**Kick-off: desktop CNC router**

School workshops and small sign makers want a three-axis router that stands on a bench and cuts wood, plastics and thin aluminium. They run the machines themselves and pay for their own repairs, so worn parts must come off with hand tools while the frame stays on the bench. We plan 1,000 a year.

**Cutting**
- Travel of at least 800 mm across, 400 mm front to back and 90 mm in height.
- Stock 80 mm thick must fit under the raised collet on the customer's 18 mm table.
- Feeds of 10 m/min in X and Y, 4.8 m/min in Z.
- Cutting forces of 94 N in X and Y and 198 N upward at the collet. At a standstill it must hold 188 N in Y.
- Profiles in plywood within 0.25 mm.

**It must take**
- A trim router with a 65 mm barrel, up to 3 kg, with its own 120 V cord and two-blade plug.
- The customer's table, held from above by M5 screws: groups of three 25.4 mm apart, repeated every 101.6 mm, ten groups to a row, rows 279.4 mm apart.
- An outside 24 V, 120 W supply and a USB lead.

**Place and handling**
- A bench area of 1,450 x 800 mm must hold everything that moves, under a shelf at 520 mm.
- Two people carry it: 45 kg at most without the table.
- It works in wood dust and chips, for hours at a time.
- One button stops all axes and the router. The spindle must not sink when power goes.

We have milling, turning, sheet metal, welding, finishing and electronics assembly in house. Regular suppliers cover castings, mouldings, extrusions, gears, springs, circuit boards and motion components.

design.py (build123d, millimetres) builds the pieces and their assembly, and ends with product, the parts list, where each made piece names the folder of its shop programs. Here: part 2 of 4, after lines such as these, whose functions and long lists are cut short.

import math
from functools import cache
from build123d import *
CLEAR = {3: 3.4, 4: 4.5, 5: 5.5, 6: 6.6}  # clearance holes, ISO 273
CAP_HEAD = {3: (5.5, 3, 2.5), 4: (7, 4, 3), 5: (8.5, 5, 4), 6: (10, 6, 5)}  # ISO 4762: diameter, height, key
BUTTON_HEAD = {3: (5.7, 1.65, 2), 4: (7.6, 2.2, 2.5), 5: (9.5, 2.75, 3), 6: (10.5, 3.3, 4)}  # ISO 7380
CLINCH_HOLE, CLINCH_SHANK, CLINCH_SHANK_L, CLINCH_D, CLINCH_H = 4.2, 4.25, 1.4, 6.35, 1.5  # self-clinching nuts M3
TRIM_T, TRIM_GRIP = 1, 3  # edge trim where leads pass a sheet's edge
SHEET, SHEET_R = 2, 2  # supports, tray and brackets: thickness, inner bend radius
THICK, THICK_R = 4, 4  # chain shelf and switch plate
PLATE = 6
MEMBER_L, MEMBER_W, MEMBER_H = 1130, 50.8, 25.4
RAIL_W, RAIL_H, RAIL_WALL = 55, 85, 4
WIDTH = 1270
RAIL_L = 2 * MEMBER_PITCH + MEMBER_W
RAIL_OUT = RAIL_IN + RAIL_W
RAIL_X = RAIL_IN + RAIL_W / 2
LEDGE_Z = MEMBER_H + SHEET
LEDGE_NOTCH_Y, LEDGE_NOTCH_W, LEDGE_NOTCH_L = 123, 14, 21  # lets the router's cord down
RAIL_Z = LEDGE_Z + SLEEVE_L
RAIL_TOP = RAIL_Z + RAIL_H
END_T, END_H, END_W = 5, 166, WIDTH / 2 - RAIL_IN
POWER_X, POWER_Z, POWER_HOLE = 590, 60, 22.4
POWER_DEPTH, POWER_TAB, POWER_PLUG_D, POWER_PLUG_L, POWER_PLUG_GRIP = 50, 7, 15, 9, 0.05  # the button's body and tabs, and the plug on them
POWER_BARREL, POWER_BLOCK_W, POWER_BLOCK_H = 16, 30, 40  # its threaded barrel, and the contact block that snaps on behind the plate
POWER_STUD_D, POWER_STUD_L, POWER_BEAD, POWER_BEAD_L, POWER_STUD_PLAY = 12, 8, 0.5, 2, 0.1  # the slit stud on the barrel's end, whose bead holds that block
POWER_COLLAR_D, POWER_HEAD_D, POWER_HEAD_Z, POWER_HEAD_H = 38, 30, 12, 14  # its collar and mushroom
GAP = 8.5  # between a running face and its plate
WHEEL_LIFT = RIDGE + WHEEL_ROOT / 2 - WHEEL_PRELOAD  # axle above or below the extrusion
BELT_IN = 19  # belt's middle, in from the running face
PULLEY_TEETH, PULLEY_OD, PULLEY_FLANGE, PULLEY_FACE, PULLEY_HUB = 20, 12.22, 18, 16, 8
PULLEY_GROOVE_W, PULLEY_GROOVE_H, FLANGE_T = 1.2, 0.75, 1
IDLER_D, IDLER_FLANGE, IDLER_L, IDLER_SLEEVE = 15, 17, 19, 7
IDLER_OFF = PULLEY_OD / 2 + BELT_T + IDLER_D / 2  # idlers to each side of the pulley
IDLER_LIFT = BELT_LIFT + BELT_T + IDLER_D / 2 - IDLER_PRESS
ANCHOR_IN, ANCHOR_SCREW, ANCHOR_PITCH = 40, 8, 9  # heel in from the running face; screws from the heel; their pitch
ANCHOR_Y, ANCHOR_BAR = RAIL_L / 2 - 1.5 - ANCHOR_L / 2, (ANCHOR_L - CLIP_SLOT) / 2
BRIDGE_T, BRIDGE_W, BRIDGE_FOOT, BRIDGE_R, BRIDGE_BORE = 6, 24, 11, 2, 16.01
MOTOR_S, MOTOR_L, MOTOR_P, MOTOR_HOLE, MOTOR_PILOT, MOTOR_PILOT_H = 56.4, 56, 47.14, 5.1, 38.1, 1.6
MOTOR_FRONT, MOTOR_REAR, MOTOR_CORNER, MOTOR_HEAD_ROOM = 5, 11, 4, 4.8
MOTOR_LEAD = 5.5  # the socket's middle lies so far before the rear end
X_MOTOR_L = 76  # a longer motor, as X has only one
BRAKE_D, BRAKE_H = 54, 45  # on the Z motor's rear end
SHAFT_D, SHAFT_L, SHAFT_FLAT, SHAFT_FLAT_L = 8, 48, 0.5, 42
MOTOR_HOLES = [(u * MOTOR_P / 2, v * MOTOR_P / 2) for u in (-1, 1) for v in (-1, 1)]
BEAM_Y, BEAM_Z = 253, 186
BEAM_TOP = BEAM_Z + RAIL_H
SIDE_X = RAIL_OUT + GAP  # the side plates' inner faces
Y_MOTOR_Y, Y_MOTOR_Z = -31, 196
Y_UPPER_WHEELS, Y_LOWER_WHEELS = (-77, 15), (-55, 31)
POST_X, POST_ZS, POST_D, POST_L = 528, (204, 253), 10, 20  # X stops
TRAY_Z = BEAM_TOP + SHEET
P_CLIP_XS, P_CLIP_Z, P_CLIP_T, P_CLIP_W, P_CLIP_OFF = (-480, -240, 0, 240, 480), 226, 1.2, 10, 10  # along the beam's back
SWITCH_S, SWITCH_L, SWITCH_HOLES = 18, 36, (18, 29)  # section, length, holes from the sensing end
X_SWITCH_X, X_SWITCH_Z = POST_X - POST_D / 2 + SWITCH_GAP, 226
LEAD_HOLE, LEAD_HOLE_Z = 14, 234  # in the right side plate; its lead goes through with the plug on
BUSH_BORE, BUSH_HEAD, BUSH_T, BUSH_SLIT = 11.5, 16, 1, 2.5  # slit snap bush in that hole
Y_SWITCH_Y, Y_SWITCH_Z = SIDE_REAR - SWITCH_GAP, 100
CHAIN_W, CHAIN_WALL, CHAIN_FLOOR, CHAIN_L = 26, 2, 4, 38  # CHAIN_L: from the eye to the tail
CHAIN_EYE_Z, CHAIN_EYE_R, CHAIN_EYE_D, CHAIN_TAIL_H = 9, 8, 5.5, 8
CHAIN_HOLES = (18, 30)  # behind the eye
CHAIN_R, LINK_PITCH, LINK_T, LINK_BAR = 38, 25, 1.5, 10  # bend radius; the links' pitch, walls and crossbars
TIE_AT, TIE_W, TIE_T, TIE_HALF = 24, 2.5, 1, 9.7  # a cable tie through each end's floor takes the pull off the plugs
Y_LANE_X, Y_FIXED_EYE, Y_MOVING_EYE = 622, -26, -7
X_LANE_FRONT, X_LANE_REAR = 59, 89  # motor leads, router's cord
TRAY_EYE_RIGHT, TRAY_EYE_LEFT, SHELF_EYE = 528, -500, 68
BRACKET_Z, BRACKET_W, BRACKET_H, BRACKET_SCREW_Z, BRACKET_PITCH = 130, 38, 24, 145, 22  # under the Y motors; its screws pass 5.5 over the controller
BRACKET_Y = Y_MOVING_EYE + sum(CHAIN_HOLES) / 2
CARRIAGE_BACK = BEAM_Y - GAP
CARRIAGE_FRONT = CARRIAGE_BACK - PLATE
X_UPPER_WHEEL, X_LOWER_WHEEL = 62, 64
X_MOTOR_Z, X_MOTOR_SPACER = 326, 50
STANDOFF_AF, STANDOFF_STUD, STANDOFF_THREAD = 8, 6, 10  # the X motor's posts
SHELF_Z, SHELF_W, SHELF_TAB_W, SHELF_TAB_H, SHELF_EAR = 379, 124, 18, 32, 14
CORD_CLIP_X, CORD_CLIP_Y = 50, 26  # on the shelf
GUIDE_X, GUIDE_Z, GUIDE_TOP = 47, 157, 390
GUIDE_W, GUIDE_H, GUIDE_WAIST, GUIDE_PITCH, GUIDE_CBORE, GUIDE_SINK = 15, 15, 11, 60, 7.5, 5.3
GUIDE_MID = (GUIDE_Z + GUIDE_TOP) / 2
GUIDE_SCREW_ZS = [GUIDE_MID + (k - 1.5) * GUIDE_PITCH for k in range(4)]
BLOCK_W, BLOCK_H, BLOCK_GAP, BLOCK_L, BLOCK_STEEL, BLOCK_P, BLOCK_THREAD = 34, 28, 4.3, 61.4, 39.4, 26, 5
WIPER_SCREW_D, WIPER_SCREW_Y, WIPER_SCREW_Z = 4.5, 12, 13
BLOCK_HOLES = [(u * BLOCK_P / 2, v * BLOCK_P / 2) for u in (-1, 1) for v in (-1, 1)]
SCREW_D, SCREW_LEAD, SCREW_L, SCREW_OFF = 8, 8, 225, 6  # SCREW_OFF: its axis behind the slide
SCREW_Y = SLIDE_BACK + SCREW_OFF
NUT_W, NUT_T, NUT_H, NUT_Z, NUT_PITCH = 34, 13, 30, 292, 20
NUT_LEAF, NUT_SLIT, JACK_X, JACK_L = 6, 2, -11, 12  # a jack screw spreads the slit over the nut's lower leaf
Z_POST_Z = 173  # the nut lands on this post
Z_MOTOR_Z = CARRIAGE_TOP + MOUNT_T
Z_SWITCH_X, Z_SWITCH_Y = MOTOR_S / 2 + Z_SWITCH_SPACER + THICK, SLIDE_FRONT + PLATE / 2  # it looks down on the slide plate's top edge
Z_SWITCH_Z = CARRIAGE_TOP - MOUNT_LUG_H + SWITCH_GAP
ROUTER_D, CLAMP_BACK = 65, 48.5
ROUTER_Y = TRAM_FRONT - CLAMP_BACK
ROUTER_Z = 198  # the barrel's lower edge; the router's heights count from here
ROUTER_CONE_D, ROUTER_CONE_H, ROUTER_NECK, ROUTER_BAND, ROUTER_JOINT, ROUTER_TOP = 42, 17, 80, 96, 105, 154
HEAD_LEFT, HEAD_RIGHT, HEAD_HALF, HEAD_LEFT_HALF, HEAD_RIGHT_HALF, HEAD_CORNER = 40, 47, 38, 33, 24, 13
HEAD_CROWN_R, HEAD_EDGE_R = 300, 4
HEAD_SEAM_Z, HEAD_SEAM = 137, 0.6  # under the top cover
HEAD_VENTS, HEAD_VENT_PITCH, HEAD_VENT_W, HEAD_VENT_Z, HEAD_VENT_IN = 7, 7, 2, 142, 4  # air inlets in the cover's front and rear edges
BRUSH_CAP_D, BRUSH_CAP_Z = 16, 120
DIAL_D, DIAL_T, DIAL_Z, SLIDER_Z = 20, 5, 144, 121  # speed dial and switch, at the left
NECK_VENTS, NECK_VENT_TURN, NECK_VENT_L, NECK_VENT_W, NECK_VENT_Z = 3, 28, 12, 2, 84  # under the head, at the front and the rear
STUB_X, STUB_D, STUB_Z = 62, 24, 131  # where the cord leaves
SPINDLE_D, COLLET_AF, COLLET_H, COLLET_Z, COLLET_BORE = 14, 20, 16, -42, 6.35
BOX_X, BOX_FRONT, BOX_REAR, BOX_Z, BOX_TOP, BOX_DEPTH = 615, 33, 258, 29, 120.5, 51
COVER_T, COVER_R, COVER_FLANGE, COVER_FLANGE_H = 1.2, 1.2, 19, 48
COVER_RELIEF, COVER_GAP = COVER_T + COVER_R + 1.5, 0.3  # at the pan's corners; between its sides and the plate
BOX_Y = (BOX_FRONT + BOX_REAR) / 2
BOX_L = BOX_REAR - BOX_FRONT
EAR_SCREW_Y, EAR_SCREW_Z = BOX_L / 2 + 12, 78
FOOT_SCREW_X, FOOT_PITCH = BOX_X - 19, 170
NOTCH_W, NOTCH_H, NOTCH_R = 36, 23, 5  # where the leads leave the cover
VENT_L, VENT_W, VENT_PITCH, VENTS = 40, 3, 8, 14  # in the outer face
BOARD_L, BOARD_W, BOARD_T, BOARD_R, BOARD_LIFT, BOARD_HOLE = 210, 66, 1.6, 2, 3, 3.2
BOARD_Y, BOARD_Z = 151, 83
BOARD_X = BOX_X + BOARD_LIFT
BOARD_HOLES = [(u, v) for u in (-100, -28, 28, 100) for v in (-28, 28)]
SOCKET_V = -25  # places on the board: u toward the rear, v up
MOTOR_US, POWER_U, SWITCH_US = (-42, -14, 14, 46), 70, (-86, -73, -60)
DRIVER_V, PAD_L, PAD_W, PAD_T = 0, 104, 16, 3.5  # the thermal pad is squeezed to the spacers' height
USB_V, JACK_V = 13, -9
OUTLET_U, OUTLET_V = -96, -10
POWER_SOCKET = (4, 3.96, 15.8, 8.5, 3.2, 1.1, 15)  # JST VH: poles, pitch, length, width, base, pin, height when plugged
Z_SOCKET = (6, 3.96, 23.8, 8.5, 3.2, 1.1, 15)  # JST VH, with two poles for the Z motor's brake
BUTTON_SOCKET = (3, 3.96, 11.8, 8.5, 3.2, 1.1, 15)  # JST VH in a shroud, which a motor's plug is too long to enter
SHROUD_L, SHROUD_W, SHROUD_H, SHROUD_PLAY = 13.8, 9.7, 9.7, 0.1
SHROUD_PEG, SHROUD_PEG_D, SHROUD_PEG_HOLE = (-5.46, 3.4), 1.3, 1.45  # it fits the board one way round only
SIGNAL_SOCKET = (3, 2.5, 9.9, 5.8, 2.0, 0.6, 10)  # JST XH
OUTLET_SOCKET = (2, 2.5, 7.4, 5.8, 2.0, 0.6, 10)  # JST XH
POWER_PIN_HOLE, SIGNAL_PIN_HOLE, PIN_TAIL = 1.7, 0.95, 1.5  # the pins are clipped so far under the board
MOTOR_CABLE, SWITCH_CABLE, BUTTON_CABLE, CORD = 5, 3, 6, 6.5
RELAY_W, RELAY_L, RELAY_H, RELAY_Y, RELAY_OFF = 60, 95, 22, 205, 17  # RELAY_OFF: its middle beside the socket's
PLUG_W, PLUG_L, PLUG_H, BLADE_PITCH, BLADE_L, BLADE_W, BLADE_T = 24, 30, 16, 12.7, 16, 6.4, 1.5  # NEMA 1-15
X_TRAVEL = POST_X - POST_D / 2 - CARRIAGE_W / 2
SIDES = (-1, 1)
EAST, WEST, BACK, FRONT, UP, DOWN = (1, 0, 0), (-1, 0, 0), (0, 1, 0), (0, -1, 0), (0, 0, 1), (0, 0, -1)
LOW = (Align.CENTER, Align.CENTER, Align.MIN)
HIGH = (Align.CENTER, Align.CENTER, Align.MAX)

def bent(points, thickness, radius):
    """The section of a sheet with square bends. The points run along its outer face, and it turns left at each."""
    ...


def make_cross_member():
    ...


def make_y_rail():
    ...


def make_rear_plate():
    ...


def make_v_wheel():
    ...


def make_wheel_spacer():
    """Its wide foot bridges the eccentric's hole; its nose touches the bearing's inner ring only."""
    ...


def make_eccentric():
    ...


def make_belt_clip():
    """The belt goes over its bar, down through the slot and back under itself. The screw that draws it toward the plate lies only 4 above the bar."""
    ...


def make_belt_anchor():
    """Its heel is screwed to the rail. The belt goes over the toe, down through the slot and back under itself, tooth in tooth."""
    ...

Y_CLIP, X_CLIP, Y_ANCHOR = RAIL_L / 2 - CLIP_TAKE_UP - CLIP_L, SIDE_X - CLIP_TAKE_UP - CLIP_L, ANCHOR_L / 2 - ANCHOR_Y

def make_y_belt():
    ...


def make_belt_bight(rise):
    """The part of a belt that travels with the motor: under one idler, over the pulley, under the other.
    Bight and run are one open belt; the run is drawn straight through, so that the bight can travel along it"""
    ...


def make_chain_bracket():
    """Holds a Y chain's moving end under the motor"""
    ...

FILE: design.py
def make_controller_cover():
    """A pan with four sides and a flange at each end. Origin: the middle of its outer face; x toward the rear, y down, z toward the plate."""
    half, high, t = BOX_L / 2, (BOX_TOP - BOX_Z) / 2, COVER_T
    corner, mid = COVER_RELIEF, (BOX_TOP + BOX_Z) / 2
    board = BOX_DEPTH - BOARD_LIFT - BOARD_T
    with BuildPart() as cover:
        ends = bent([(-half, BOX_DEPTH - t - COVER_R - 2), (-half, 0), (half, 0), (half, BOX_DEPTH - t - COVER_R - 2)], t, COVER_R)
        extrude(Plane.XZ * ends, amount=high - corner, both=True)
        sides = bent([(-high, BOX_DEPTH - COVER_GAP), (-high, 0), (high, 0), (high, BOX_DEPTH - COVER_GAP)], t, COVER_R)
        extrude(Plane.YZ * sides, amount=half - corner, both=True)
        with BuildSketch(Plane.XY.offset(corner + 2)):  # the ends widen above the corner reliefs and close the pan
            with Locations((half - t / 2, 0), (t / 2 - half, 0)):
                Rectangle(t, 2 * high)
        extrude(amount=BOX_DEPTH - t - COVER_R - 2 - corner - 2)
        flange = bent([(half + COVER_FLANGE, BOX_DEPTH), (half - t, BOX_DEPTH), (half - t, BOX_DEPTH - t - COVER_R - 2)], t, COVER_R)
        tab = extrude(Plane.XZ.offset(EAR_SCREW_Z - mid) * flange, amount=COVER_FLANGE_H / 2, both=True)
        mirror(tab, about=Plane.YZ)
        with Locations(*[(s * EAR_SCREW_Y, mid - EAR_SCREW_Z, BOX_DEPTH) for s in SIDES]):
            Hole(CLEAR[3] / 2 + 0.2, t)
        with BuildSketch():
            with GridLocations(VENT_PITCH, 1, VENTS, 1):
                SlotOverall(VENT_L, VENT_W, rotation=90)
        extrude(amount=t, mode=Mode.SUBTRACT)
        with BuildSketch(Plane.YZ.offset(-half)):  # the leads' notch
            with Locations((high, BOX_DEPTH)):
                RectangleRounded(2 * NOTCH_H, 2 * NOTCH_W, NOTCH_R)
        extrude(amount=t, mode=Mode.SUBTRACT)
        with Locations((half - t / 2, mid - BOARD_Z - USB_V, board - 5.8)):  # USB type B
            Box(t, 14, 12, mode=Mode.SUBTRACT)
        with Locations(Location((half, mid - BOARD_Z - JACK_V, board - 6.5), (0, 90, 0))):  # 24 V plug
            Hole(11 / 2, t)
    return cover.part


def make_board():
    with BuildPart() as board:
        with BuildSketch():
            RectangleRounded(BOARD_L, BOARD_W, BOARD_R)
            with Locations(*BOARD_HOLES):
                Circle(BOARD_HOLE / 2, mode=Mode.SUBTRACT)
            for (poles, pitch, *_), d, us in ((POWER_SOCKET, POWER_PIN_HOLE, MOTOR_US[:3]), (Z_SOCKET, POWER_PIN_HOLE, MOTOR_US[3:]), (BUTTON_SOCKET, POWER_PIN_HOLE, [POWER_U]), (SIGNAL_SOCKET, SIGNAL_PIN_HOLE, SWITCH_US)):
                with Locations(*[(u, SOCKET_V) for u in us]), GridLocations(pitch, 1, poles, 1):
                    Circle(d / 2, mode=Mode.SUBTRACT)
            with Locations((OUTLET_U, OUTLET_V)), GridLocations(OUTLET_SOCKET[1], 1, OUTLET_SOCKET[0], 1):
                Circle(SIGNAL_PIN_HOLE / 2, mode=Mode.SUBTRACT)
            with Locations((POWER_U, SOCKET_V)), Locations(SHROUD_PEG):
                Circle(SHROUD_PEG_HOLE / 2, mode=Mode.SUBTRACT)
            with Locations((BOARD_L / 2 - 3, JACK_V)):  # the jack's peg
                Circle(1.6 / 2, mode=Mode.SUBTRACT)
        extrude(amount=BOARD_T)
    return board.part


# ======== Bought parts ========

@cache
def make_cap_screw(d, length):
    head, high, key = CAP_HEAD[d]
    with BuildPart() as screw:
        Cylinder(head / 2, high, align=LOW)
        Cylinder(d / 2, length, align=HIGH)
        chamfer(screw.edges().group_by(Axis.Z)[0] + screw.edges().group_by(Axis.Z)[-1], d / 10)
        with BuildSketch(Plane.XY.offset(high)):
            RegularPolygon(key / 2, 6, major_radius=False)
        extrude(amount=-0.55 * high, mode=Mode.SUBTRACT)
    return screw.part


@cache
def make_button_screw(d, length):
    head, high, key = BUTTON_HEAD[d]
    with BuildPart() as screw:
        with BuildSketch(Plane.XZ):
            with BuildLine():
                Polyline((0.6 * key, high), (0, high), (0, -length), (0.4 * d, -length), (d / 2, d / 10 - length), (d / 2, 0), (head / 2, 0), (head / 2, 0.15 * high))
                RadiusArc((head / 2, 0.15 * high), (0.6 * key, high), -0.6 * head)
            make_face()
        revolve(axis=Axis.Z)
        with BuildSketch(Plane.XY.offset(high)):
            RegularPolygon(key / 2, 6, major_radius=False)
        extrude(amount=-0.6 * high, mode=Mode.SUBTRACT)
    return screw.part


@cache
def make_sleeve(bore, d, length):
    """Spacers, shims and bearing rings."""
    with BuildPart() as sleeve:
        Cylinder(d / 2, length, align=LOW)
        Hole(bore / 2)
    return sleeve.part


@cache
def make_dowel(d, length):
    with BuildPart() as dowel:
        Cylinder(d / 2, length, align=LOW)
        chamfer(dowel.edges().filter_by(GeomType.CIRCLE), d / 10)
    return dowel.part


def make_jack_screw():
    with BuildPart() as screw:
        Cylinder(5 / 2, JACK_L, align=HIGH)
        chamfer(screw.edges().group_by(Axis.Z)[0], 0.6)
        with BuildSketch():
            RegularPolygon(2.5 / 2, 6, major_radius=False)
        extrude(amount=-3, mode=Mode.SUBTRACT)
    return screw.part


def make_jack_nut():
    with BuildPart() as nut:
        with BuildSketch():
            RegularPolygon(8 / 2, 6, major_radius=False)
            Circle(5 / 2, mode=Mode.SUBTRACT)
        extrude(amount=2.5)
    return nut.part


def make_motor_post():
    """A hexagon standoff: its shoulder lies on z = 0, its stud points down."""
    with BuildPart() as post:
        with BuildSketch():
            RegularPolygon(STANDOFF_AF / 2, 6, major_radius=False)
        extrude(amount=X_MOTOR_SPACER)
        Cylinder(5 / 2, STANDOFF_STUD, align=HIGH)
        with Locations((0, 0, X_MOTOR_SPACER)):
            Hole(5 / 2, STANDOFF_THREAD)
    return post.part


def motor_body(top, tall):
    """A length of a stepper's body, with room in its corners for the screw heads."""
    with BuildPart(mode=Mode.PRIVATE) as body:
        with BuildSketch(Plane.XY.offset(top)):
            Rectangle(MOTOR_S, MOTOR_S)
            with Locations(*[(u + math.copysign(MOTOR_HEAD_ROOM, u), v + math.copysign(MOTOR_HEAD_ROOM, v)) for u, v in MOTOR_HOLES]):
                RectangleRounded(4 * MOTOR_HEAD_ROOM, 4 * MOTOR_HEAD_ROOM, MOTOR_HEAD_ROOM, mode=Mode.SUBTRACT)
        extrude(amount=-tall)
    return body.part


@cache
def make_motor_caps(shaft, long=MOTOR_L):
    """NEMA 23: the flange's face lies on z = 0, the shaft points up, the socket faces -y."""
    with BuildPart() as caps:
        with BuildSketch():
            RectangleRounded(MOTOR_S, MOTOR_S, MOTOR_CORNER)
        extrude(amount=-MOTOR_FRONT)
        Cylinder(MOTOR_PILOT / 2, MOTOR_PILOT_H, align=LOW)
        with Locations((0, 0, MOTOR_PILOT_H)):
            Hole(shaft / 2 + 0.1, MOTOR_PILOT_H + MOTOR_FRONT - 1)
        with Locations(*MOTOR_HOLES):
            Hole(MOTOR_HOLE / 2, MOTOR_FRONT)
        add(motor_body(MOTOR_REAR - long, MOTOR_REAR))
        with Locations(Location((0, 0, -long), (180, 0, 0))):
            Hole(4, 1.5)
    return caps.part


def make_motor_stator(long=MOTOR_L):
    return motor_body(-MOTOR_FRONT, long - MOTOR_FRONT - MOTOR_REAR)


def make_motor_brake():
    """Spring-applied, on the Z motor's rear end; round, so that a key passes it to the motor's screws."""
    with BuildPart() as brake:
        with Locations((0, 0, -MOTOR_L)):
            Cylinder(BRAKE_D / 2, BRAKE_H, align=HIGH)
        chamfer(brake.edges().group_by(Axis.Z)[0], 1)
    return brake.part


def make_motor_shaft():
    with BuildPart() as shaft:
        with Locations((0, 0, SHAFT_L)):
            Cylinder(SHAFT_D / 2, SHAFT_L + MOTOR_FRONT - 1.2, align=HIGH)
        chamfer(shaft.edges().group_by(Axis.Z)[-1], 0.4)
        with Locations((0, SHAFT_D / 2, SHAFT_L)):
            Box(SHAFT_D, 2 * SHAFT_FLAT, SHAFT_FLAT_L, align=HIGH, mode=Mode.SUBTRACT)
    return shaft.part


def make_lead_screw():
    with BuildPart() as screw:
        with Locations((0, 0, SCREW_L)):
            Cylinder(SCREW_D / 2, SCREW_L + MOTOR_FRONT - 1.2, align=HIGH)
        chamfer(screw.edges().group_by(Axis.Z)[-1], 1)
    return screw.part


def make_lead_nut():
    """Anti-backlash block: the jack screw springs its lower leaf away from the body, so that the thread bears on both flanks."""
    with BuildPart() as nut:
        with Locations((0, NUT_T / 2 - SCREW_OFF, 0)):
            Box(NUT_W, NUT_T, NUT_H)
        Hole(SCREW_D / 2)
        with Locations((-NUT_LEAF / 2, NUT_T / 2 - SCREW_OFF, NUT_LEAF - NUT_H / 2)):
            Box(NUT_W - NUT_LEAF, NUT_T, NUT_SLIT, align=LOW, mode=Mode.SUBTRACT)
        with Locations((JACK_X, 0, -NUT_H / 2)):
            Cylinder(5 / 2, NUT_LEAF, align=LOW, mode=Mode.SUBTRACT)
        with Locations(*[Location((s * NUT_PITCH / 2, -SCREW_OFF, 0), (90, 0, 0)) for s in SIDES]):
            Hole(5 / 2)
    return nut.part


PULLEY_HUB_Z = -PULLEY_FACE / 2 - FLANGE_T - PULLEY_HUB / 2


def make_pulley():
    """Origin: the middle of the teeth; the hub lies toward -z."""
    with BuildPart() as pulley:
        with BuildSketch():
            Circle(PULLEY_OD / 2)
            with PolarLocations(PULLEY_OD / 2, PULLEY_TEETH):
                Rectangle(2 * PULLEY_GROOVE_H, PULLEY_GROOVE_W, mode=Mode.SUBTRACT)
        extrude(amount=PULLEY_FACE / 2, both=True)
        with Locations((0, 0, PULLEY_FACE / 2)):
            Cylinder(PULLEY_FLANGE / 2, FLANGE_T, align=LOW)
        with Locations((0, 0, -PULLEY_FACE / 2)):
            Cylinder(PULLEY_FLANGE / 2, FLANGE_T + PULLEY_HUB, align=HIGH)
        Hole(SHAFT_D / 2 + 0.01)
        with Locations(*[Location((0, 0, PULLEY_HUB_Z), turn) for turn in ((0, 90, 0), (-90, 0, 0))]):
            Cylinder(3 / 2, PULLEY_FLANGE, align=LOW, mode=Mode.SUBTRACT)
    return pulley.part


def make_pulley_screws():
    """Two M3 set screws; one bears on the shaft's flat."""
    with BuildPart() as screws:
        for turn, start in (((0, 90, 0), SHAFT_D / 2), ((-90, 0, 0), SHAFT_D / 2 - SHAFT_FLAT)):
            with BuildSketch(Plane(Location((0, 0, PULLEY_HUB_Z), turn)).offset(start)):
                Circle(3 / 2)
            extrude(amount=4)
    return screws.part


def make_idler():
    with BuildPart() as idler:
        Cylinder(IDLER_D / 2, PULLEY_FACE)
        with Locations(*[(0, 0, s * (PULLEY_FACE + FLANGE_T) / 2) for s in SIDES]):
            Cylinder(IDLER_FLANGE / 2, FLANGE_T)
        Hole(IDLER_SLEEVE / 2 + 0.05)
    return idler.part


def guide_bar(length, play):
    """A profile rail's section along x, grown by the play."""
    w, n, h = GUIDE_W / 2 + play, GUIDE_WAIST / 2 + play, GUIDE_H
    with BuildPart(mode=Mode.PRIVATE) as bar:
        with BuildSketch(Plane.YZ):
            Polygon((0, -play), (w, -play), (w, 0.45 * h - play), (n, 0.58 * h), (n, 0.68 * h), (w, 0.8 * h), (w, 0.95 * h + play), (w - 0.05 * h, h + play), (0, h + play), align=None)
            mirror(about=Plane.YZ)
        extrude(amount=length / 2, both=True)
    return bar.part


def make_guide_rail():
    with BuildPart() as rail:
        add(guide_bar(GUIDE_TOP - GUIDE_Z, 0))
        with Locations(*[(z - GUIDE_MID, 0, GUIDE_H) for z in GUIDE_SCREW_ZS]):
            CounterBoreHole(CLEAR[4] / 2, GUIDE_CBORE / 2, GUIDE_SINK)
    return rail.part


def make_guide_block():
    with BuildPart() as block:
        with Locations((0, 0, BLOCK_GAP)):
            Box(BLOCK_STEEL, BLOCK_W, BLOCK_H - BLOCK_GAP, align=LOW)
            Box(BLOCK_L, BLOCK_W - 1, BLOCK_H - BLOCK_GAP - 1.2, align=LOW)  # end caps and wipers
        add(guide_bar(BLOCK_L, 0.15), mode=Mode.SUBTRACT)
        with Locations(*[Location((u * BLOCK_L / 2, v * WIPER_SCREW_Y, WIPER_SCREW_Z), (0, 90 * u, 0)) for u in SIDES for v in SIDES]):  # the end caps' screws
            Cylinder(WIPER_SCREW_D / 2, 0.6, align=LOW)
        with Locations(*[(u, v, BLOCK_H) for u, v in BLOCK_HOLES]):
            Hole(4 / 2, BLOCK_THREAD)
    return block.part


def make_switch():
    """Lies on z = 0 with its sensing end at x = 0; the lead leaves at the other end."""
    with BuildPart() as switch:
        Box(SWITCH_L, SWITCH_S, SWITCH_S, align=(Align.MIN, Align.CENTER, Align.MIN))
        chamfer(switch.edges().filter_by(Axis.X), 1)
        with Locations(*[(h, 0, SWITCH_S) for h in SWITCH_HOLES]):
            Hole(CLEAR[3] / 2)
    return switch.part


def make_chain_end():
    """A drag chain's end link: its eyes at the origin, its tail toward -x."""
    with BuildPart() as end:
        with BuildSketch(Plane.XZ):
            Polygon((-CHAIN_L, 0), (-CHAIN_EYE_R, 0), (0, CHAIN_EYE_Z - CHAIN_EYE_R), (0, CHAIN_EYE_Z + CHAIN_EYE_R), (-CHAIN_L, CHAIN_TAIL_H), align=None)
            with Locations((0, CHAIN_EYE_Z)):
                Circle(CHAIN_EYE_R)
                Circle(CHAIN_EYE_D / 2, mode=Mode.SUBTRACT)
        extrude(amount=CHAIN_W / 2, both=True)
        with Locations((0, 0, CHAIN_FLOOR)):
            Box(2 * CHAIN_L, CHAIN_W - 2 * CHAIN_WALL, 2 * CHAIN_EYE_R, align=LOW, mode=Mode.SUBTRACT)
        Box(2 * CHAIN_EYE_R + 4, CHAIN_W - 2 * CHAIN_WALL, CHAIN_FLOOR, align=LOW, mode=Mode.SUBTRACT)
        with Locations(*[(-h, 0, CHAIN_FLOOR) for h in CHAIN_HOLES]):
            Hole(CLEAR[3] / 2)
        with Locations((-TIE_AT, 0, 0)):  # the tie's way, round a bridge in the floor
            Box(TIE_W + 0.5, CHAIN_W - 2 * CHAIN_WALL, CHAIN_FLOOR, align=LOW, mode=Mode.SUBTRACT)
        with Locations((-TIE_AT, 0, CHAIN_FLOOR)):
            Box(TIE_W + 0.5, 2 * TIE_HALF, CHAIN_FLOOR - TIE_T - 0.2, align=HIGH)
    return end.part


def make_drag_chain(turn, back, rise):
    """A drag chain from the eye of its fixed end, the origin, out along x to turn, up by rise and back to the moving end's eye
    Its links are drawn as one hollow band that folds"""
    mid, nose, inside = CHAIN_EYE_Z, turn + CHAIN_R, CHAIN_W / 2 - LINK_T
    eyes = [(0, mid), (back, rise + mid)]

    def band(half):
        return Plane.XZ * bent([(-1, mid - half), (nose + half, mid - half), (nose + half, rise + mid + half), (back, rise + mid + half)], 2 * half, CHAIN_R - half)

    with BuildLine(mode=Mode.PRIVATE) as line:
        FilletPolyline((-1, mid), (nose, mid), (nose, rise + mid), eyes[1], radius=CHAIN_R)
    path = line.wire()
    links = round(path.length / LINK_PITCH)
    along = [Location((p.X, p.Y), math.degrees(math.atan2(way.Y, way.X))) for k in range(1, 2 * links) for p, way in [(path @ (k / links / 2), path % (k / links / 2))]]
    with BuildPart() as chain:
        extrude(band(mid), amount=CHAIN_W / 2, both=True)
        extrude(band(mid - LINK_T), amount=inside, both=True, mode=Mode.SUBTRACT)
        with BuildSketch(Plane.XZ):  # open between the crossbars
            with Locations(*along[1::2]):
                Rectangle(LINK_PITCH - LINK_BAR, 3 * mid)
        extrude(amount=inside, both=True, mode=Mode.SUBTRACT)
        with BuildSketch(Plane.XZ):  # the links' pivots, and room for the ends' eyes
            with Locations(*along[1::2]):
                Circle(CHAIN_EYE_D / 2)
            with Locations(*eyes):
                Rectangle(2 * mid, 3 * mid)
        extrude(amount=CHAIN_W / 2, both=True, mode=Mode.SUBTRACT)
        for s in SIDES:  # the last links snap over those eyes
            with BuildSketch(Plane.XZ.offset(s * CHAIN_W / 2)):
                with Locations(*[(x + mid / 2, z) for x, z in eyes]):
                    SlotCenterToCenter(mid, 2 * CHAIN_EYE_R)
            extrude(amount=s * LINK_T)
            with BuildSketch(Plane.XZ.offset(s * CHAIN_W / 2)):
                with Locations(*eyes):
                    Circle(CHAIN_EYE_D / 2 - 0.05)
            extrude(amount=-s * LINK_T)
    return chain.part


def make_tie(half, high):
    """Round a chain end's bridge and a bundle of that half width and height. Origin: the chain end's."""
    low, top = TIE_T + 0.2, LIE + high
    with BuildPart() as tie:
        with BuildSketch(Plane.YZ.offset(-TIE_AT)):
            for off, mode in ((TIE_T, Mode.ADD), (0, Mode.SUBTRACT)):
                side = [(TIE_HALF + off, low - off), (TIE_HALF + off, LIE + off / 2), (half + off / 2, top + off)]
                Polygon(*side, *[(-y, z) for y, z in side[::-1]], align=None, mode=mode)
        extrude(amount=TIE_W / 2, both=True)
        with Locations((-TIE_AT, 0, top)):
            Box(4.5, 4.5, 3, align=LOW)
    return tie.part


def make_clinch_nut():
    """Its shoulder lies on z = 0. The sheet flows into its serrated shank, which is drawn plain and a little over the hole"""
    with BuildPart() as nut:
        Cylinder(CLINCH_D / 2, CLINCH_H, align=HIGH)
        Cylinder(CLINCH_SHANK / 2, CLINCH_SHANK_L, align=LOW)
        Hole(3 / 2)
    return nut.part


def make_edge_trim(wide, high, radius, t, reach):
    """A channel on the edge of a rounded opening in a sheet that is t thick, as far as it lies in reach: x from and to, y from and to."""
    with BuildPart() as trim:
        with BuildSketch():
            RectangleRounded(wide + 2 * TRIM_GRIP, high + 2 * TRIM_GRIP, radius + TRIM_GRIP)
            RectangleRounded(wide - 2 * TRIM_T, high - 2 * TRIM_T, radius - TRIM_T, mode=Mode.SUBTRACT)
            with Locations((reach[0], reach[2])):
                Rectangle(reach[1] - reach[0], reach[3] - reach[2], align=Align.MIN, mode=Mode.INTERSECT)
        extrude(amount=t / 2 + TRIM_T, both=True)
        with BuildSketch():
            Rectangle(2 * wide, 2 * high)
            RectangleRounded(wide, high, radius, mode=Mode.SUBTRACT)
        extrude(amount=t / 2, both=True, mode=Mode.SUBTRACT)
    return trim.part


def make_ledge_trim():
    return make_edge_trim(2 * LEDGE_NOTCH_L, LEDGE_NOTCH_W, LEDGE_NOTCH_W / 2 - 0.1, SHEET, (0, END_W, -END_W, END_W))


def make_cover_trim():
    return make_edge_trim(2 * NOTCH_W, 2 * NOTCH_H, NOTCH_R, COVER_T, (5, BOX_DEPTH, 0, BOX_DEPTH))


def make_p_clip(d):
    """The screw at the origin, the eye for a cable of that diameter toward +x."""
    with BuildPart() as clip:
        with BuildSketch(Plane.XZ):
            Polygon((-P_CLIP_W / 2, 0), (P_CLIP_OFF, 0), (P_CLIP_OFF, 2 * P_CLIP_T), (-P_CLIP_W / 2, 2 * P_CLIP_T), align=None)
            with Locations((P_CLIP_OFF, d / 2 + P_CLIP_T)):
                Circle(d / 2 + P_CLIP_T)
                Circle(d / 2, mode=Mode.SUBTRACT)
        extrude(amount=P_CLIP_W / 2, both=True)
        Hole(CLEAR[4] / 2)
    return clip.part


def head_outline(inset=0):
    """The plan of the router's head, which narrows toward the cord."""
    left, right, half, left_half, right_half = (size - inset for size in (HEAD_LEFT, HEAD_RIGHT, HEAD_HALF, HEAD_LEFT_HALF, HEAD_RIGHT_HALF))
    with BuildSketch(mode=Mode.PRIVATE) as plan:
        with BuildLine():
            ThreePointArc((-left, -left_half), (0, -half), (right, -right_half))
            Line((right, -right_half), (right, right_half))
            ThreePointArc((right, right_half), (0, half), (-left, left_half))
            Line((-left, left_half), (-left, -left_half))
        make_face()
        fillet(plan.vertices(), HEAD_CORNER - inset)
    return plan.sketch


def make_router_barrel():
    with BuildPart() as barrel:
        Cylinder(ROUTER_D / 2, ROUTER_NECK, align=LOW)
        Cone(ROUTER_CONE_D / 2, ROUTER_D / 2, ROUTER_CONE_H, align=HIGH)
        fillet(barrel.edges().filter_by(GeomType.CIRCLE).group_by(Axis.Z)[1], 8)
        with BuildSketch(Plane.XY.offset(ROUTER_NECK)):
            Circle(ROUTER_D / 2)
        with BuildSketch(Plane.XY.offset(ROUTER_BAND)):
            add(head_outline())
        loft()
        extrude(Plane.XY.offset(ROUTER_BAND) * head_outline(), amount=ROUTER_JOINT - ROUTER_BAND)
        with BuildSketch(Plane.XY.offset(NECK_VENT_Z)):
            for side in (90, 270):
                with PolarLocations(ROUTER_D / 2 + 3, NECK_VENTS, side - NECK_VENT_TURN, NECK_VENTS * NECK_VENT_TURN):
                    Rectangle(9, NECK_VENT_L)
        extrude(amount=-NECK_VENT_W, mode=Mode.SUBTRACT)
        with Locations(Location((0, 0, -ROUTER_CONE_H), (180, 0, 0))):
            Hole(SPINDLE_D / 2 + 0.1, 20)
    return barrel.part


def make_router_head():
    with BuildPart() as head:
        extrude(Plane.XY.offset(ROUTER_JOINT) * head_outline(), amount=ROUTER_TOP - ROUTER_JOINT + 1)
        with Locations((0, 0, ROUTER_TOP - HEAD_CROWN_R)):
            Sphere(HEAD_CROWN_R, rotation=(0, 90, 0), mode=Mode.INTERSECT)
        fillet(head.faces().filter_by(GeomType.SPHERE).edges(), HEAD_EDGE_R)
        with BuildSketch(Plane.XY.offset(HEAD_SEAM_Z)):
            Circle(STUB_X)
            add(head_outline(HEAD_SEAM), mode=Mode.SUBTRACT)
        extrude(amount=HEAD_SEAM, mode=Mode.SUBTRACT)
        with BuildSketch(Plane.XY.offset(HEAD_VENT_Z)):
            with GridLocations(HEAD_VENT_PITCH, 1, HEAD_VENTS, 1):
                Rectangle(HEAD_VENT_W, 3 * HEAD_HALF)
            add(head_outline(HEAD_VENT_IN), mode=Mode.SUBTRACT)
        extrude(amount=ROUTER_TOP - HEAD_VENT_Z, mode=Mode.SUBTRACT)
        for s in SIDES:  # the brush caps lie flush in their sockets, and have a slot
            with BuildSketch(Plane.XZ.offset(s * (HEAD_HALF + 1))):
                with Locations((0, BRUSH_CAP_Z)):
                    Circle(BRUSH_CAP_D / 2)
                    Circle(BRUSH_CAP_D / 2 - 1, mode=Mode.SUBTRACT)
                    Rectangle(BRUSH_CAP_D - 5, 1.5)
            extrude(amount=-4 * s, mode=Mode.SUBTRACT)
        with Locations((DIAL_D / 2 - HEAD_LEFT - 2, 0, DIAL_Z)):
            Cylinder(DIAL_D / 2, DIAL_T)
        with Locations((-HEAD_LEFT, 0, SLIDER_Z)):
            Box(4, 20, 12, mode=Mode.SUBTRACT)
            Box(4, 8, 10)
        with BuildSketch(Plane.YZ.offset(HEAD_RIGHT - 5)):
            with Locations((0, STUB_Z)):
                RectangleRounded(STUB_D, STUB_D, 7)
        extrude(amount=STUB_X - HEAD_RIGHT + 5)
        fillet(head.edges().group_by(Axis.X)[-1], 2)
    return head.part


def make_router_spindle():
    with BuildPart() as spindle:
        with BuildSketch(Plane.XY.offset(COLLET_Z)):
            RegularPolygon(COLLET_AF / 2, 6, major_radius=False)
        extrude(amount=COLLET_H)
        with Locations((0, 0, COLLET_Z)):
            Cone(COLLET_AF / 2 - 1, COLLET_AF / 2 + COLLET_H, COLLET_H, align=LOW, mode=Mode.INTERSECT)
            Cylinder(SPINDLE_D / 2, 2 - COLLET_Z, align=LOW)
            Cylinder(COLLET_BORE / 2, 25, align=LOW, mode=Mode.SUBTRACT)
    return spindle.part


def make_mains_plug():
    """NEMA 1-15P, lying on its side; the cord leaves toward -y."""
    with BuildPart() as plug:
        Box(PLUG_W, PLUG_L, PLUG_H, align=(Align.CENTER, Align.MIN, Align.MIN))
        fillet(plug.edges().filter_by(Axis.Y), 4)
        with Locations(*[(s * BLADE_PITCH / 2, PLUG_L + BLADE_L / 2, PLUG_H / 2) for s in SIDES]):
            Box(BLADE_T, BLADE_L, BLADE_W)
    return plug.part


def make_switched_outlet():
    """A relay in a sealed case with a NEMA 1-15R socket, whose face lies on y = 0"""
    with BuildPart() as outlet:
        with Locations((RELAY_OFF, RELAY_L / 2, 0)):
            Box(RELAY_W, RELAY_L, RELAY_H, align=LOW)
        fillet(outlet.edges().filter_by(Axis.Y), 3)
        with Locations(*[(s * BLADE_PITCH / 2, BLADE_L / 2, PLUG_H / 2) for s in SIDES]):
            Box(BLADE_T, BLADE_L + 2, BLADE_W, mode=Mode.SUBTRACT)
    return outlet.part


def button_tabs(grip=0):
    with BuildSketch(mode=Mode.PRIVATE) as tabs:
        with PolarLocations(5.5, 4):
            Rectangle(0.5 - grip, 2.8)
    return Plane.XY.offset(-POWER_DEPTH) * tabs.sketch


def make_power_body():
    """22 mm emergency stop: the collar seats on z = 0."""
    with BuildPart() as body:
        Cylinder(POWER_COLLAR_D / 2, 2.2, align=LOW)
        chamfer(body.edges().sort_by(Axis.Z)[-1], 0.8)
        Cylinder(22 / 2, POWER_BARREL, align=HIGH)
        with Locations((0, 0, -POWER_BARREL)):
            Cylinder(POWER_STUD_D / 2, POWER_STUD_L - POWER_BEAD_L, align=HIGH)
        with Locations((0, 0, POWER_BEAD_L - POWER_STUD_L - POWER_BARREL)):
            Cone(POWER_STUD_D / 2 - 0.5, POWER_STUD_D / 2 + POWER_BEAD, POWER_BEAD_L, align=HIGH)
        with Locations((0, 0, -POWER_BARREL)):  # hollow and slit in four, so that it springs
            Cylinder(POWER_STUD_D / 2 - 2, POWER_STUD_L, align=HIGH, mode=Mode.SUBTRACT)
            Box(2 * POWER_STUD_D, 2, POWER_STUD_L, align=HIGH, mode=Mode.SUBTRACT)
            Box(2, 2 * POWER_STUD_D, POWER_STUD_L, align=HIGH, mode=Mode.SUBTRACT)
        with Locations((0, 0, 2.2)):
            Hole(19.6 / 2, 5.6)
    return body.part


def make_contact_block():
    """Snaps on the barrel's end from behind, after the nut."""
    with BuildPart() as block:
        with Locations((0, 0, -POWER_BARREL)):
            Box(POWER_BLOCK_W, POWER_BLOCK_H, POWER_DEPTH - POWER_BARREL, align=HIGH)
            Cylinder(POWER_STUD_D / 2 + POWER_STUD_PLAY, POWER_STUD_L, align=HIGH, mode=Mode.SUBTRACT)
        with Locations((0, 0, POWER_BEAD_L + POWER_STUD_PLAY - POWER_STUD_L - POWER_BARREL)):  # the bead's room, behind the lip
            Cylinder(POWER_STUD_D / 2 + POWER_BEAD + POWER_STUD_PLAY, POWER_BEAD_L + 2 * POWER_STUD_PLAY, align=HIGH, mode=Mode.SUBTRACT)
        extrude(button_tabs(), amount=-POWER_TAB)
    return block.part


def make_power_cap():
    with BuildPart() as cap:
        with Locations((0, 0, POWER_HEAD_Z)):
            Cylinder(19.4 / 2, POWER_HEAD_Z + 0.3, align=HIGH)
            Cylinder(POWER_HEAD_D / 2, POWER_HEAD_H, align=LOW)
        fillet(cap.edges().sort_by(Axis.Z)[-1], 5)
    return cap.part


def make_power_nut():
    with BuildPart() as nut:
        with BuildSketch():
            RegularPolygon(25 / 2, 6, major_radius=False)
            Circle(22 / 2, mode=Mode.SUBTRACT)
        extrude(amount=-3)
    return nut.part


def make_button_plug():
    with BuildPart() as plug:
        with Locations((0, 0, -POWER_DEPTH)):
            Cylinder(POWER_PLUG_D / 2, POWER_PLUG_L, align=HIGH)
        extrude(button_tabs(POWER_PLUG_GRIP), amount=-POWER_TAB, mode=Mode.SUBTRACT)
    return plug.part


def make_socket(poles, pitch, long, wide, base, pin, high, tails=True):
    """A keyed header: its wall takes the plug's catch, and only one way round."""
    with BuildPart() as socket:
        Box(long, wide, base, align=LOW)
        with Locations((0, 0.5 - wide / 2, 0)):
            Box(long - 4, 1, base + 6, align=LOW)
        with Locations((0, 1 - wide / 2, base + 5.5)):
            Box(long - 4, 1, 1)
        with GridLocations(pitch, 1, poles, 1):
            Box(pin, pin, base + 5, align=LOW)
            if tails:
                Box(pin, pin, BOARD_T + PIN_TAIL, align=HIGH)
    return socket.part


def make_shrouded_socket():
    """The header for the button's lead; its shroud is open at the catch."""
    long, wide = BUTTON_SOCKET[2:4]
    with BuildPart() as socket:
        Box(SHROUD_L, SHROUD_W, SHROUD_H, align=LOW)
        with Locations((0, wide / 2 + SHROUD_PLAY, 0)):
            Box(long + 2 * SHROUD_PLAY, SHROUD_W, SHROUD_H, align=(Align.CENTER, Align.MAX, Align.MIN), mode=Mode.SUBTRACT)
        Box(SHROUD_L, SHROUD_W, BUTTON_SOCKET[4], align=LOW)
        add(make_socket(*BUTTON_SOCKET))
        with Locations(SHROUD_PEG):
            Cylinder(SHROUD_PEG_D / 2, BOARD_T, align=HIGH)
    return socket.part


def make_plug(poles, pitch, long, wide, base, pin, high):
    with BuildPart() as plug:
        with Locations((0, 0.5, base)):
            Box(long, wide - 1, high - base, align=LOW)
        with Locations((0, 1 - wide / 2, base + 5.6)):
            Box(long, 1.1, 1.2, mode=Mode.SUBTRACT)
        with GridLocations(pitch, 1, poles, 1):
            Box(pin, pin, base + 5.5, align=LOW, mode=Mode.SUBTRACT)
    return plug.part


def make_snap_bush():
    with BuildPart() as bush:
        Cylinder(BUSH_HEAD / 2, BUSH_T, align=LOW)
        Cylinder(LEAD_HOLE / 2 - 0.05, PLATE, align=HIGH)
        with Locations((0, 0, -PLATE)):
            Cone(LEAD_HOLE / 2 - 0.5, LEAD_HOLE / 2 + 0.3, 2, align=HIGH)
        Hole(BUSH_BORE / 2)
        Box(BUSH_HEAD, BUSH_SLIT, 3 * PLATE, align=(Align.MIN, Align.CENTER, Align.CENTER), mode=Mode.SUBTRACT)
    return bush.part


def make_thermal_pad():
    with BuildPart() as pad:
        Box(PAD_L, PAD_W, PAD_T, align=LOW)
    return pad.part


# ======== Places ========

def aim(point, way, out=0, x=None):
    """A place with its z along way, out from point."""
    return Plane(Vector(point) + Vector(way) * out, x_dir=x or (BACK if way[0] else EAST), z_dir=way).location


def against(way):
    return tuple(-v for v in way)


def x_for(y, z):
    return tuple(Vector(y).cross(Vector(z)))


# Each wheel and idler: its place on a face of its plate, and the way from the plate toward the extrusion. Each motor: its flange's place, with z along the shaft.
WHEELS = [((s * SIDE_X, BEAM_Y + y, z), (-s, 0, 0)) for s in SIDES for ys, z in ((Y_UPPER_WHEELS, RAIL_TOP + WHEEL_LIFT), (Y_LOWER_WHEELS, RAIL_Z - WHEEL_LIFT)) for y in ys]
WHEELS += [((s * x, CARRIAGE_BACK, z), BACK) for x, z in ((X_UPPER_WHEEL, BEAM_TOP + WHEEL_LIFT), (X_LOWER_WHEEL, BEAM_Z - WHEEL_LIFT)) for s in SIDES]
ECCENTRICS = [(p, way, BACK if way[0] else (math.copysign(1, p[0]), 0, 0)) for k, (p, way) in enumerate(WHEELS) if k % 4 > 1]
IDLERS = [((s * SIDE_X, BEAM_Y + Y_MOTOR_Y + k * IDLER_OFF, RAIL_TOP + IDLER_LIFT), (-s, 0, 0)) for s in SIDES for k in SIDES]
IDLERS += [((k * IDLER_OFF, CARRIAGE_BACK, BEAM_TOP + IDLER_LIFT), BACK) for k in SIDES]
MOTORS = [aim((s * (SIDE_X + PLATE), BEAM_Y + Y_MOTOR_Y, Y_MOTOR_Z), (-s, 0, 0), x=x_for(FRONT, (-s, 0, 0))) for s in SIDES]
MOTORS += [aim((0, CARRIAGE_BACK + X_MOTOR_SPACER, X_MOTOR_Z), FRONT, x=x_for(WEST, FRONT))]
PULLEYS = [m * Pos(0, 0, out) for m, out in zip(MOTORS, (PLATE + GAP + BELT_IN, PLATE + GAP + BELT_IN, X_MOTOR_SPACER - GAP - BELT_IN))]
BRIDGES = [aim(pulley.position, way, -IDLER_L / 2 - BRIDGE_T, x=x_for(UP, way)) for pulley, way in zip(PULLEYS, (WEST, EAST, BACK))]
Z_MOTOR = aim((0, SCREW_Y, Z_MOTOR_Z), DOWN)
MOTOR_SOCKETS = [m * aim((0, -MOTOR_S / 2, MOTOR_LEAD - long), FRONT) for m, long in zip((*MOTORS, Z_MOTOR), (MOTOR_L, MOTOR_L, X_MOTOR_L, MOTOR_L))]
JACK = (JACK_X, SCREW_Y, NUT_Z - NUT_H / 2)
POSTS = [((s * POST_X, BEAM_Y, z), FRONT) for s in SIDES for z in POST_ZS] + [((0, CARRIAGE_FRONT, Z_POST_Z), FRONT)]
SWITCHES = [aim((X_SWITCH_X, BEAM_Y, X_SWITCH_Z), FRONT), aim((SIDE_X + PLATE, BEAM_Y + Y_SWITCH_Y, Y_SWITCH_Z), EAST, x=FRONT),
            aim((Z_SWITCH_X, Z_SWITCH_Y, Z_SWITCH_Z), EAST, x=UP)]
SWITCH_PLATE = aim((Z_SWITCH_X - THICK, SCREW_Y, Z_MOTOR_Z), EAST)

CHAIN_ENDS = [aim((s * Y_LANE_X, Y_FIXED_EYE, LEDGE_Z), UP, x=FRONT) for s in SIDES] + [aim((s * Y_LANE_X, BEAM_Y + Y_MOVING_EYE, BRACKET_Z), UP, x=FRONT) for s in SIDES]
CHAIN_ENDS += [aim((TRAY_EYE_LEFT, BEAM_Y + X_LANE_REAR, TRAY_Z), UP), aim((TRAY_EYE_RIGHT, BEAM_Y + X_LANE_FRONT, TRAY_Z), UP, x=WEST),
               aim((-SHELF_EYE, BEAM_Y + X_LANE_FRONT, SHELF_Z), UP, x=WEST), aim((SHELF_EYE, BEAM_Y + X_LANE_REAR, SHELF_Z), UP)]
X_TURN = SHELF_EYE + X_TRAVEL / 2 + 5  # where the X chains turn: a bend moves half as far as the carriage
CHAINS = {"Y drag chain-1": (1, 3), "Y drag chain-2": (2, 4), "Cord drag chain-1": (5, 8), "Lead drag chain-1": (6, 7)}  # the fixed and the moving end of each
CLIPS = [Pos(s * (RAIL_OUT - BELT_IN), Y_CLIP, RAIL_TOP) for s in SIDES] + [Pos(s * X_CLIP, BEAM_Y + BELT_IN, BEAM_TOP) * Rot(0, 0, -90 * s) for s in SIDES]
CRIMPS = CLIPS + [Pos(s * (RAIL_OUT - BELT_IN), Y_ANCHOR, RAIL_TOP) * Rot(0, 0, 180) for s in SIDES]
ANCHORS = [Pos(s * (RAIL_OUT - ANCHOR_IN), -ANCHOR_Y, RAIL_TOP) * Rot(0, 0, -90 * s) for s in SIDES]
BRACKETS = [aim((s * (SIDE_X + PLATE), BEAM_Y + BRACKET_Y, BRACKET_Z - SHEET), UP, x=(s, 0, 0)) for s in SIDES]
FOOT_SCREWS = [Pos(FOOT_SCREW_X, BOX_Y + k * FOOT_PITCH / 2, LEDGE_Z) for k in SIDES]
CLINCH_NUTS = [place * Pos(-h, 0, -SHEET) for place in CHAIN_ENDS[:6] for h in CHAIN_HOLES] + [place * Pos(0, 0, -SHEET) for place in FOOT_SCREWS]
CLINCHED = [name for name in ("Left support-1", "Right support-1", "Chain bracket-1", "Chain bracket-2", "Tray-1", "Tray-1", "Right support-1") for _ in SIDES]
TIES = {"Cord tie": (1, 3, 5, 8), "Y harness tie": (2, 4), "X harness tie": (6, 7)}  # the chain ends that each is on
BOARD = aim((BOARD_X, BOARD_Y, BOARD_Z), EAST)
POWER = aim((POWER_X, -RAIL_L / 2 - END_T, POWER_Z), FRONT)
ROUTER = Pos(0, ROUTER_Y, ROUTER_Z)
CORD_CLIP = aim((CORD_CLIP_X, CARRIAGE_BACK + CORD_CLIP_Y, SHELF_Z), UP, x=BACK)
RELAY = Pos(-Y_LANE_X, RELAY_Y, 0)
MAINS_PLUGS = [RELAY * Pos(0, -PLUG_L, 0), Pos(-RAIL_X, LEDGE_NOTCH_Y, 0) * Rot(0, 0, 180)]  # the router's, and the outlet's own


def copies(name, first, last=None):
    return [f"{name}-{k}" for k in range(first, (last or first) + 1)]


def put(names, way, travel):
    return {"put": names, "from": way, "travel": travel}


def clinched(name):
    """A sheet piece with its nuts pressed in from below."""
    return {"group": name, "steps": [{"put": [name]}, put([f"Clinch nut-{k}" for k, sheet in enumerate(CLINCHED, 1) if sheet == name], DOWN, 10)]}


def stack(name, way, screws, *layers):
    """Loose parts are threaded on their screws, whose heads point that way, and go on with them."""
    return [{"group": name, "steps": [{"put": screws}, *[put(layer, against(way), 55) for layer in layers]]}, put([f"@{name}"], way, 30)]


def wheel_steps(k):
    way = WHEELS[k - 1][1]
    rings = lambda j: [f"Bearing inner ring-{j}", f"Bearing outer ring-{j}"]
    return {"group": f"wheel {k}", "steps": [{"put": copies("V-wheel", k)}, put(rings(2 * k - 1), against(way), 15), put(copies("Shim", k), way, 15), put(rings(2 * k), way, 15)]}


def wheels_on(k):
    """Eccentrics and wheels go on plate k: 0 left, 1 right, 2 the X carriage."""
    way = WHEELS[4 * k][1]
    return [put(copies("Eccentric", 2 * k + 1, 2 * k + 2), against(way), 20),
            *[step for w in range(4 * k + 1, 4 * k + 5) for step in (wheel_steps(w), *stack(f"axle {w}", way, copies("Axle screw", w), [f"@wheel {w}"], copies("Wheel spacer", w)))]]


def idlers_on(k):
    pair = lambda name: copies(name, 2 * k + 1, 2 * k + 2)
    idlers = [[f"Idler sleeve-{i}", f"Idler-{i}"] for i in (2 * k + 1, 2 * k + 2)]
    if k < 2:
        return stack(f"idlers {k + 1}", WHEELS[4 * k][1], pair("Idler screw"), [f"Y bridge-{k + 1}"], *idlers, pair("Idler spacer"))
    return stack("idlers 3", BACK, copies("X idler screw", 1, 2), *idlers, ["X bridge-1"], copies("X idler spacer", 1, 2))


def motor_part(what, k):
    """A part of belt motor k; the third, on X, is a longer motor."""
    return f"X motor {what}-1" if k == 3 else f"Motor {what}-{k}"


def motor_steps(k, way):
    return {"group": f"motor {k}", "steps": [{"put": [motor_part(what, k) for what in ("caps", "stator", "shaft", "socket")]}, put([f"Pulley-{k}", f"Pulley screws-{k}"], way, 40),
                                             put([f"End bearing inner ring-{k}", f"End bearing outer ring-{k}"], way, 25)]}


def side_steps(k, name):
    out, pair = (SIDES[k], 0, 0), lambda name, skip=0: copies(name, skip + 2 * k + 1, skip + 2 * k + 2)
    return {"group": name, "steps": [
        {"put": [f"{name}-1"]}, *wheels_on(k), clinched(f"Chain bracket-{k + 1}"), put([f"@Chain bracket-{k + 1}"], out, 20), put(pair("Bracket screw"), out, 20),
        put(copies("Chain end", k + 3), UP, 30), put(pair("Chain end screw", 4), UP, 20), *idlers_on(k),
        *([put(["Homing switch-2"], out, 20), put(copies("Switch screw", 3, 4), out, 40), put(["Cable grommet-1"], out, 15)] if k else [])]}


def lead(d, *runs, finish="black rubber"):
    """A cable through the corners of each run, bent round at each to a radius of three diameters and a little more, or to the radius that follows the corner's place."""
    through = []
    for body, *places in runs:
        corners = [Vector(*tuple(p)[:3]) for p in places]
        ways = [(b - a).normalized() for a, b in zip(corners, corners[1:])]
        points = [(corners[0], ways[0])]
        for place, corner, a, b in zip(places[1:], corners[1:], ways, ways[1:]):
            reach = (*place, 3.3 * d)[3] * math.tan(math.radians(a.get_angle(b)) / 2)
            points += [(corner - a * reach, a), (corner + b * reach, b)]
        points.append((corners[-1], ways[-1]))
        through += [[body, tuple(p), tuple(way)] for k, (p, way) in enumerate(points) if k == 0 or (p - points[k - 1][0]).length > 1.5]
    return {"d": d, "finish": finish, "through": through}


# Every lead that moves with X or Y runs in a drag chain and is tied at both its ends
LIE = CHAIN_FLOOR + BUTTON_HEAD[3][1] + 0.3  # leads lie on the screw heads in a chain end
PLUG_Z = BOARD_Z + SOCKET_V
MOVING_MOUTH = BEAM_Y + Y_MOVING_EYE - CHAIN_EYE_R
CABLE_Y = BEAM_Y + Y_MOVING_EYE + CHAIN_L + 12  # where the leads rise behind the gantry's chain ends
RISER_X = SIDE_X + PLATE + 8  # and climb the side plates
MOTOR_PLUGS = [(place * Pos(0, 0, POWER_SOCKET[-1])).position for place in MOTOR_SOCKETS]


def chain_turn(x, y, way, low, high):
    """The two corners of a lead in a chain that runs out that way and turns at x, y."""
    return [(x + way[0] * CHAIN_R, y + way[1] * CHAIN_R, z, CHAIN_R) for z in (low, high)]


def from_board(d, u, lane, high):
    """From a plug on the board down into a lane under it."""
    y, top = BOARD_Y + u, BOARD_X + BOARD_T + (SIGNAL_SOCKET if d == SWITCH_CABLE else POWER_SOCKET)[-1]
    out = top + 3.6 * d
    return [(top, y, PLUG_Z), (out, y, PLUG_Z), (out, y - 5 * d, high + 1), (lane, y - 10 * d - (out - lane) / 8, high)]


def y_chain(d, u, lane, inner, *corners):
    """A lead through the right Y chain and on along the gantry. The leads lie in two layers; inner: in the one that is inside in the bend."""
    x, low, high = Y_LANE_X + lane, LEDGE_Z + LIE + (0.5 + inner) * MOTOR_CABLE, BRACKET_Z + LIE + (1.5 - inner) * MOTOR_CABLE
    return (["frame", *from_board(d, u, x, low), *chain_turn(x, Y_FIXED_EYE + 2 * inner, FRONT, low, high), (x, Y_FIXED_EYE + 10, high)], ["gantry", (x, MOVING_MOUTH, high), (x, CABLE_Y, high), *corners])


def x_chain(d, u, lane, inner, off, *corners):
    """A lead through both chains and on along the carriage."""
    y, low, high = BEAM_Y + X_LANE_FRONT + off, TRAY_Z + LIE + d / 2, SHELF_Z + LIE + d / 2
    return (*y_chain(d, u, lane, inner, (RISER_X, y, BEAM_Z + 20), (RISER_X, y, low), *chain_turn(-X_TURN, y, WEST, low, high), (10 - X_TURN, y, high)),
            ["carriage", (-SHELF_EYE - CHAIN_EYE_R, y, high), *[(x, v or y, z or high) for x, v, z in corners]])


def cables():
    clip_y, clip_z, round_y = BEAM_Y + RAIL_W + MOTOR_CABLE / 2 + P_CLIP_T, P_CLIP_Z + P_CLIP_OFF, BEAM_Y + RAIL_W + 14
    left, right, x_motor, z_motor = MOTOR_PLUGS
    y_switch, z_switch_x = (SIDE_X + PLATE + SWITCH_S / 2, BEAM_Y + Y_SWITCH_Y - SWITCH_L, Y_SWITCH_Z), Z_SWITCH_X + SWITCH_S / 2
    x_switch, z_switch_top = (X_SWITCH_X + SWITCH_L, BEAM_Y - SWITCH_S / 2, X_SWITCH_Z), Z_SWITCH_Z + SWITCH_L
    button_x, button_z, tab = BOX_X + 6, LEDGE_Z + LIE + 2 * MOTOR_CABLE + BUTTON_CABLE / 2, (POWER * Pos(0, 0, -POWER_DEPTH - POWER_PLUG_L)).position
    outlet, outside, hollow = (BOARD * Pos(OUTLET_U, OUTLET_V, BOARD_T + OUTLET_SOCKET[-1])).position, WIDTH / 2 + 10, MEMBER_W / 4
    cord_x, cord_y, cord_z, stub_z, arch = STUB_X + 22, BEAM_Y + X_LANE_REAR, LIE + CORD / 2, ROUTER_Z + STUB_Z, Z_MOTOR_Z + 35
    held = (CORD_CLIP * Pos(P_CLIP_OFF, 0, CORD / 2 + P_CLIP_T)).position
    shelf, tray, bracket, ledge, floor = SHELF_Z + cord_z, TRAY_Z + cord_z, BRACKET_Z + cord_z, LEDGE_Z + cord_z, PLUG_H / 2
    relay_side = RELAY_OFF + RELAY_W / 2 - Y_LANE_X
    return [
        lead(MOTOR_CABLE, *y_chain(MOTOR_CABLE, MOTOR_US[0], 7, False, (RISER_X + 8, round_y, clip_z), (SIDE_X - 20, round_y, clip_z), (POST_X - 10, clip_y, clip_z), (10 - POST_X, clip_y, clip_z),
                                   (20 - SIDE_X, round_y, clip_z), (left.X, left.Y + 30, left.Z), left)),  # left Y motor
        lead(MOTOR_CABLE, *y_chain(MOTOR_CABLE, MOTOR_US[1], 7, True, (right.X, CABLE_Y - 6, right.Z), right)),  # right Y motor
        lead(MOTOR_CABLE, *x_chain(MOTOR_CABLE, MOTOR_US[2], 2, False, 4, (SHELF_EYE + 6, None, None), (SHELF_EYE + 6, None, x_motor.Z), (SHELF_EYE + 6, x_motor.Y, x_motor.Z), x_motor)),  # X motor
        lead(MOTOR_CABLE, *x_chain(MOTOR_CABLE, MOTOR_US[3], -3, False, -1, (-14, None, None), (0, z_motor.Y + 20, z_motor.Z), z_motor)),  # Z motor
        lead(SWITCH_CABLE, *y_chain(SWITCH_CABLE, SWITCH_US[0], 3, True, (y_switch[0] + 10, CABLE_Y, BRACKET_Z + 30), (y_switch[0] + 6, y_switch[1] - 30, BRACKET_Z + 26),
                                    (y_switch[0], y_switch[1] - 30, Y_SWITCH_Z), y_switch)),  # Y switch
        lead(SWITCH_CABLE, *y_chain(SWITCH_CABLE, SWITCH_US[1], 0, True, (RISER_X + 8, CABLE_Y, LEAD_HOLE_Z), (RISER_X + 8, x_switch[1], LEAD_HOLE_Z), (SIDE_X - 1, x_switch[1], LEAD_HOLE_Z),
                                    (x_switch[0] + 4, *x_switch[1:]), x_switch)),  # X switch
        lead(SWITCH_CABLE, *x_chain(SWITCH_CABLE, SWITCH_US[2], -3, True, -5, (-22, None, None), (z_switch_x, Z_SWITCH_Y + 30, z_switch_top + 10),
                                    (z_switch_x, Z_SWITCH_Y, z_switch_top + 10), (z_switch_x, Z_SWITCH_Y, z_switch_top))),  # Z switch
        lead(BUTTON_CABLE, ["frame", *from_board(BUTTON_CABLE, POWER_U, button_x, button_z), (button_x, BOX_FRONT - 8, button_z), (BOX_X - 13, BOX_FRONT - 28, button_z),
                            (BOX_X - 13, Y_FIXED_EYE - 20, LEDGE_Z + BUTTON_CABLE / 2), (BOX_X - 13, tab.Y + 70, LEDGE_Z + BUTTON_CABLE / 2), (tab.X + 6, tab.Y + 24, POWER_Z), (tab.X + 3, tab.Y, POWER_Z)]),  # power button
        lead(SWITCH_CABLE, ["frame", outlet, (outside, outlet.Y, outlet.Z), (outside, outlet.Y, BOX_Z + 9), (outside, hollow, BOX_Z + 9), (outside, hollow, floor), (relay_side - 12, hollow, floor),
                            (relay_side - 12, RELAY_Y, floor)]),  # the outlet's control lead, through the middle cross member
        lead(CORD, ["slide", (STUB_X, ROUTER_Y, stub_z), (cord_x, ROUTER_Y, stub_z), (cord_x, ROUTER_Y, stub_z + 40)],
             ["carriage", (cord_x, ROUTER_Y + 35, arch), (cord_x, held.Y, arch), (cord_x, held.Y, held.Z), (held.X - 12, held.Y, held.Z), (0, held.Y, shelf + 8), (0, cord_y, shelf + 2),
              (SHELF_EYE - CHAIN_L, cord_y, shelf), (SHELF_EYE + CHAIN_EYE_R, cord_y, shelf)],
             ["gantry", (X_TURN - 10, cord_y, shelf), *chain_turn(X_TURN, cord_y, EAST, shelf, tray), (-RISER_X, cord_y, tray), (-Y_LANE_X, CABLE_Y, bracket), (-Y_LANE_X, MOVING_MOUTH, bracket)],
             ["frame", (-Y_LANE_X, Y_FIXED_EYE + 10, bracket), *chain_turn(-Y_LANE_X, Y_FIXED_EYE, FRONT, bracket, ledge), (-Y_LANE_X, LEDGE_NOTCH_Y - 60, ledge),
              (-Y_LANE_X, LEDGE_NOTCH_Y - 18, ledge + 22), (-Y_LANE_X, LEDGE_NOTCH_Y + 11, floor), (-Y_LANE_X, RELAY_Y - PLUG_L, floor)]),  # router's cord; it arches over to the shelf for Z's travel
        lead(CORD, ["frame", (relay_side, RELAY_Y + 25, floor), (-RAIL_X, RELAY_Y + 25, floor), (-RAIL_X, LEDGE_NOTCH_Y, floor)]),  # the outlet's cord
    ]


if __name__ == "__main__":
    cap, button, sleeve = make_cap_screw, make_button_screw, make_sleeve
    member, rail, rear_plate, bracket = make_cross_member(), make_y_rail(), make_rear_plate(), make_chain_bracket()
    wheel, wheel_spacer, eccentric, idler = make_v_wheel(), make_wheel_spacer(), make_eccentric(), make_idler()
    stator, shaft, pulley, pulley_screws = make_motor_stator(), make_motor_shaft(), make_pulley(), make_pulley_screws()
    y_belt, y_bight, clip, anchor = make_y_belt(), make_belt_bight(Y_MOTOR_Z - RAIL_TOP), make_belt_clip(), make_belt_anchor()
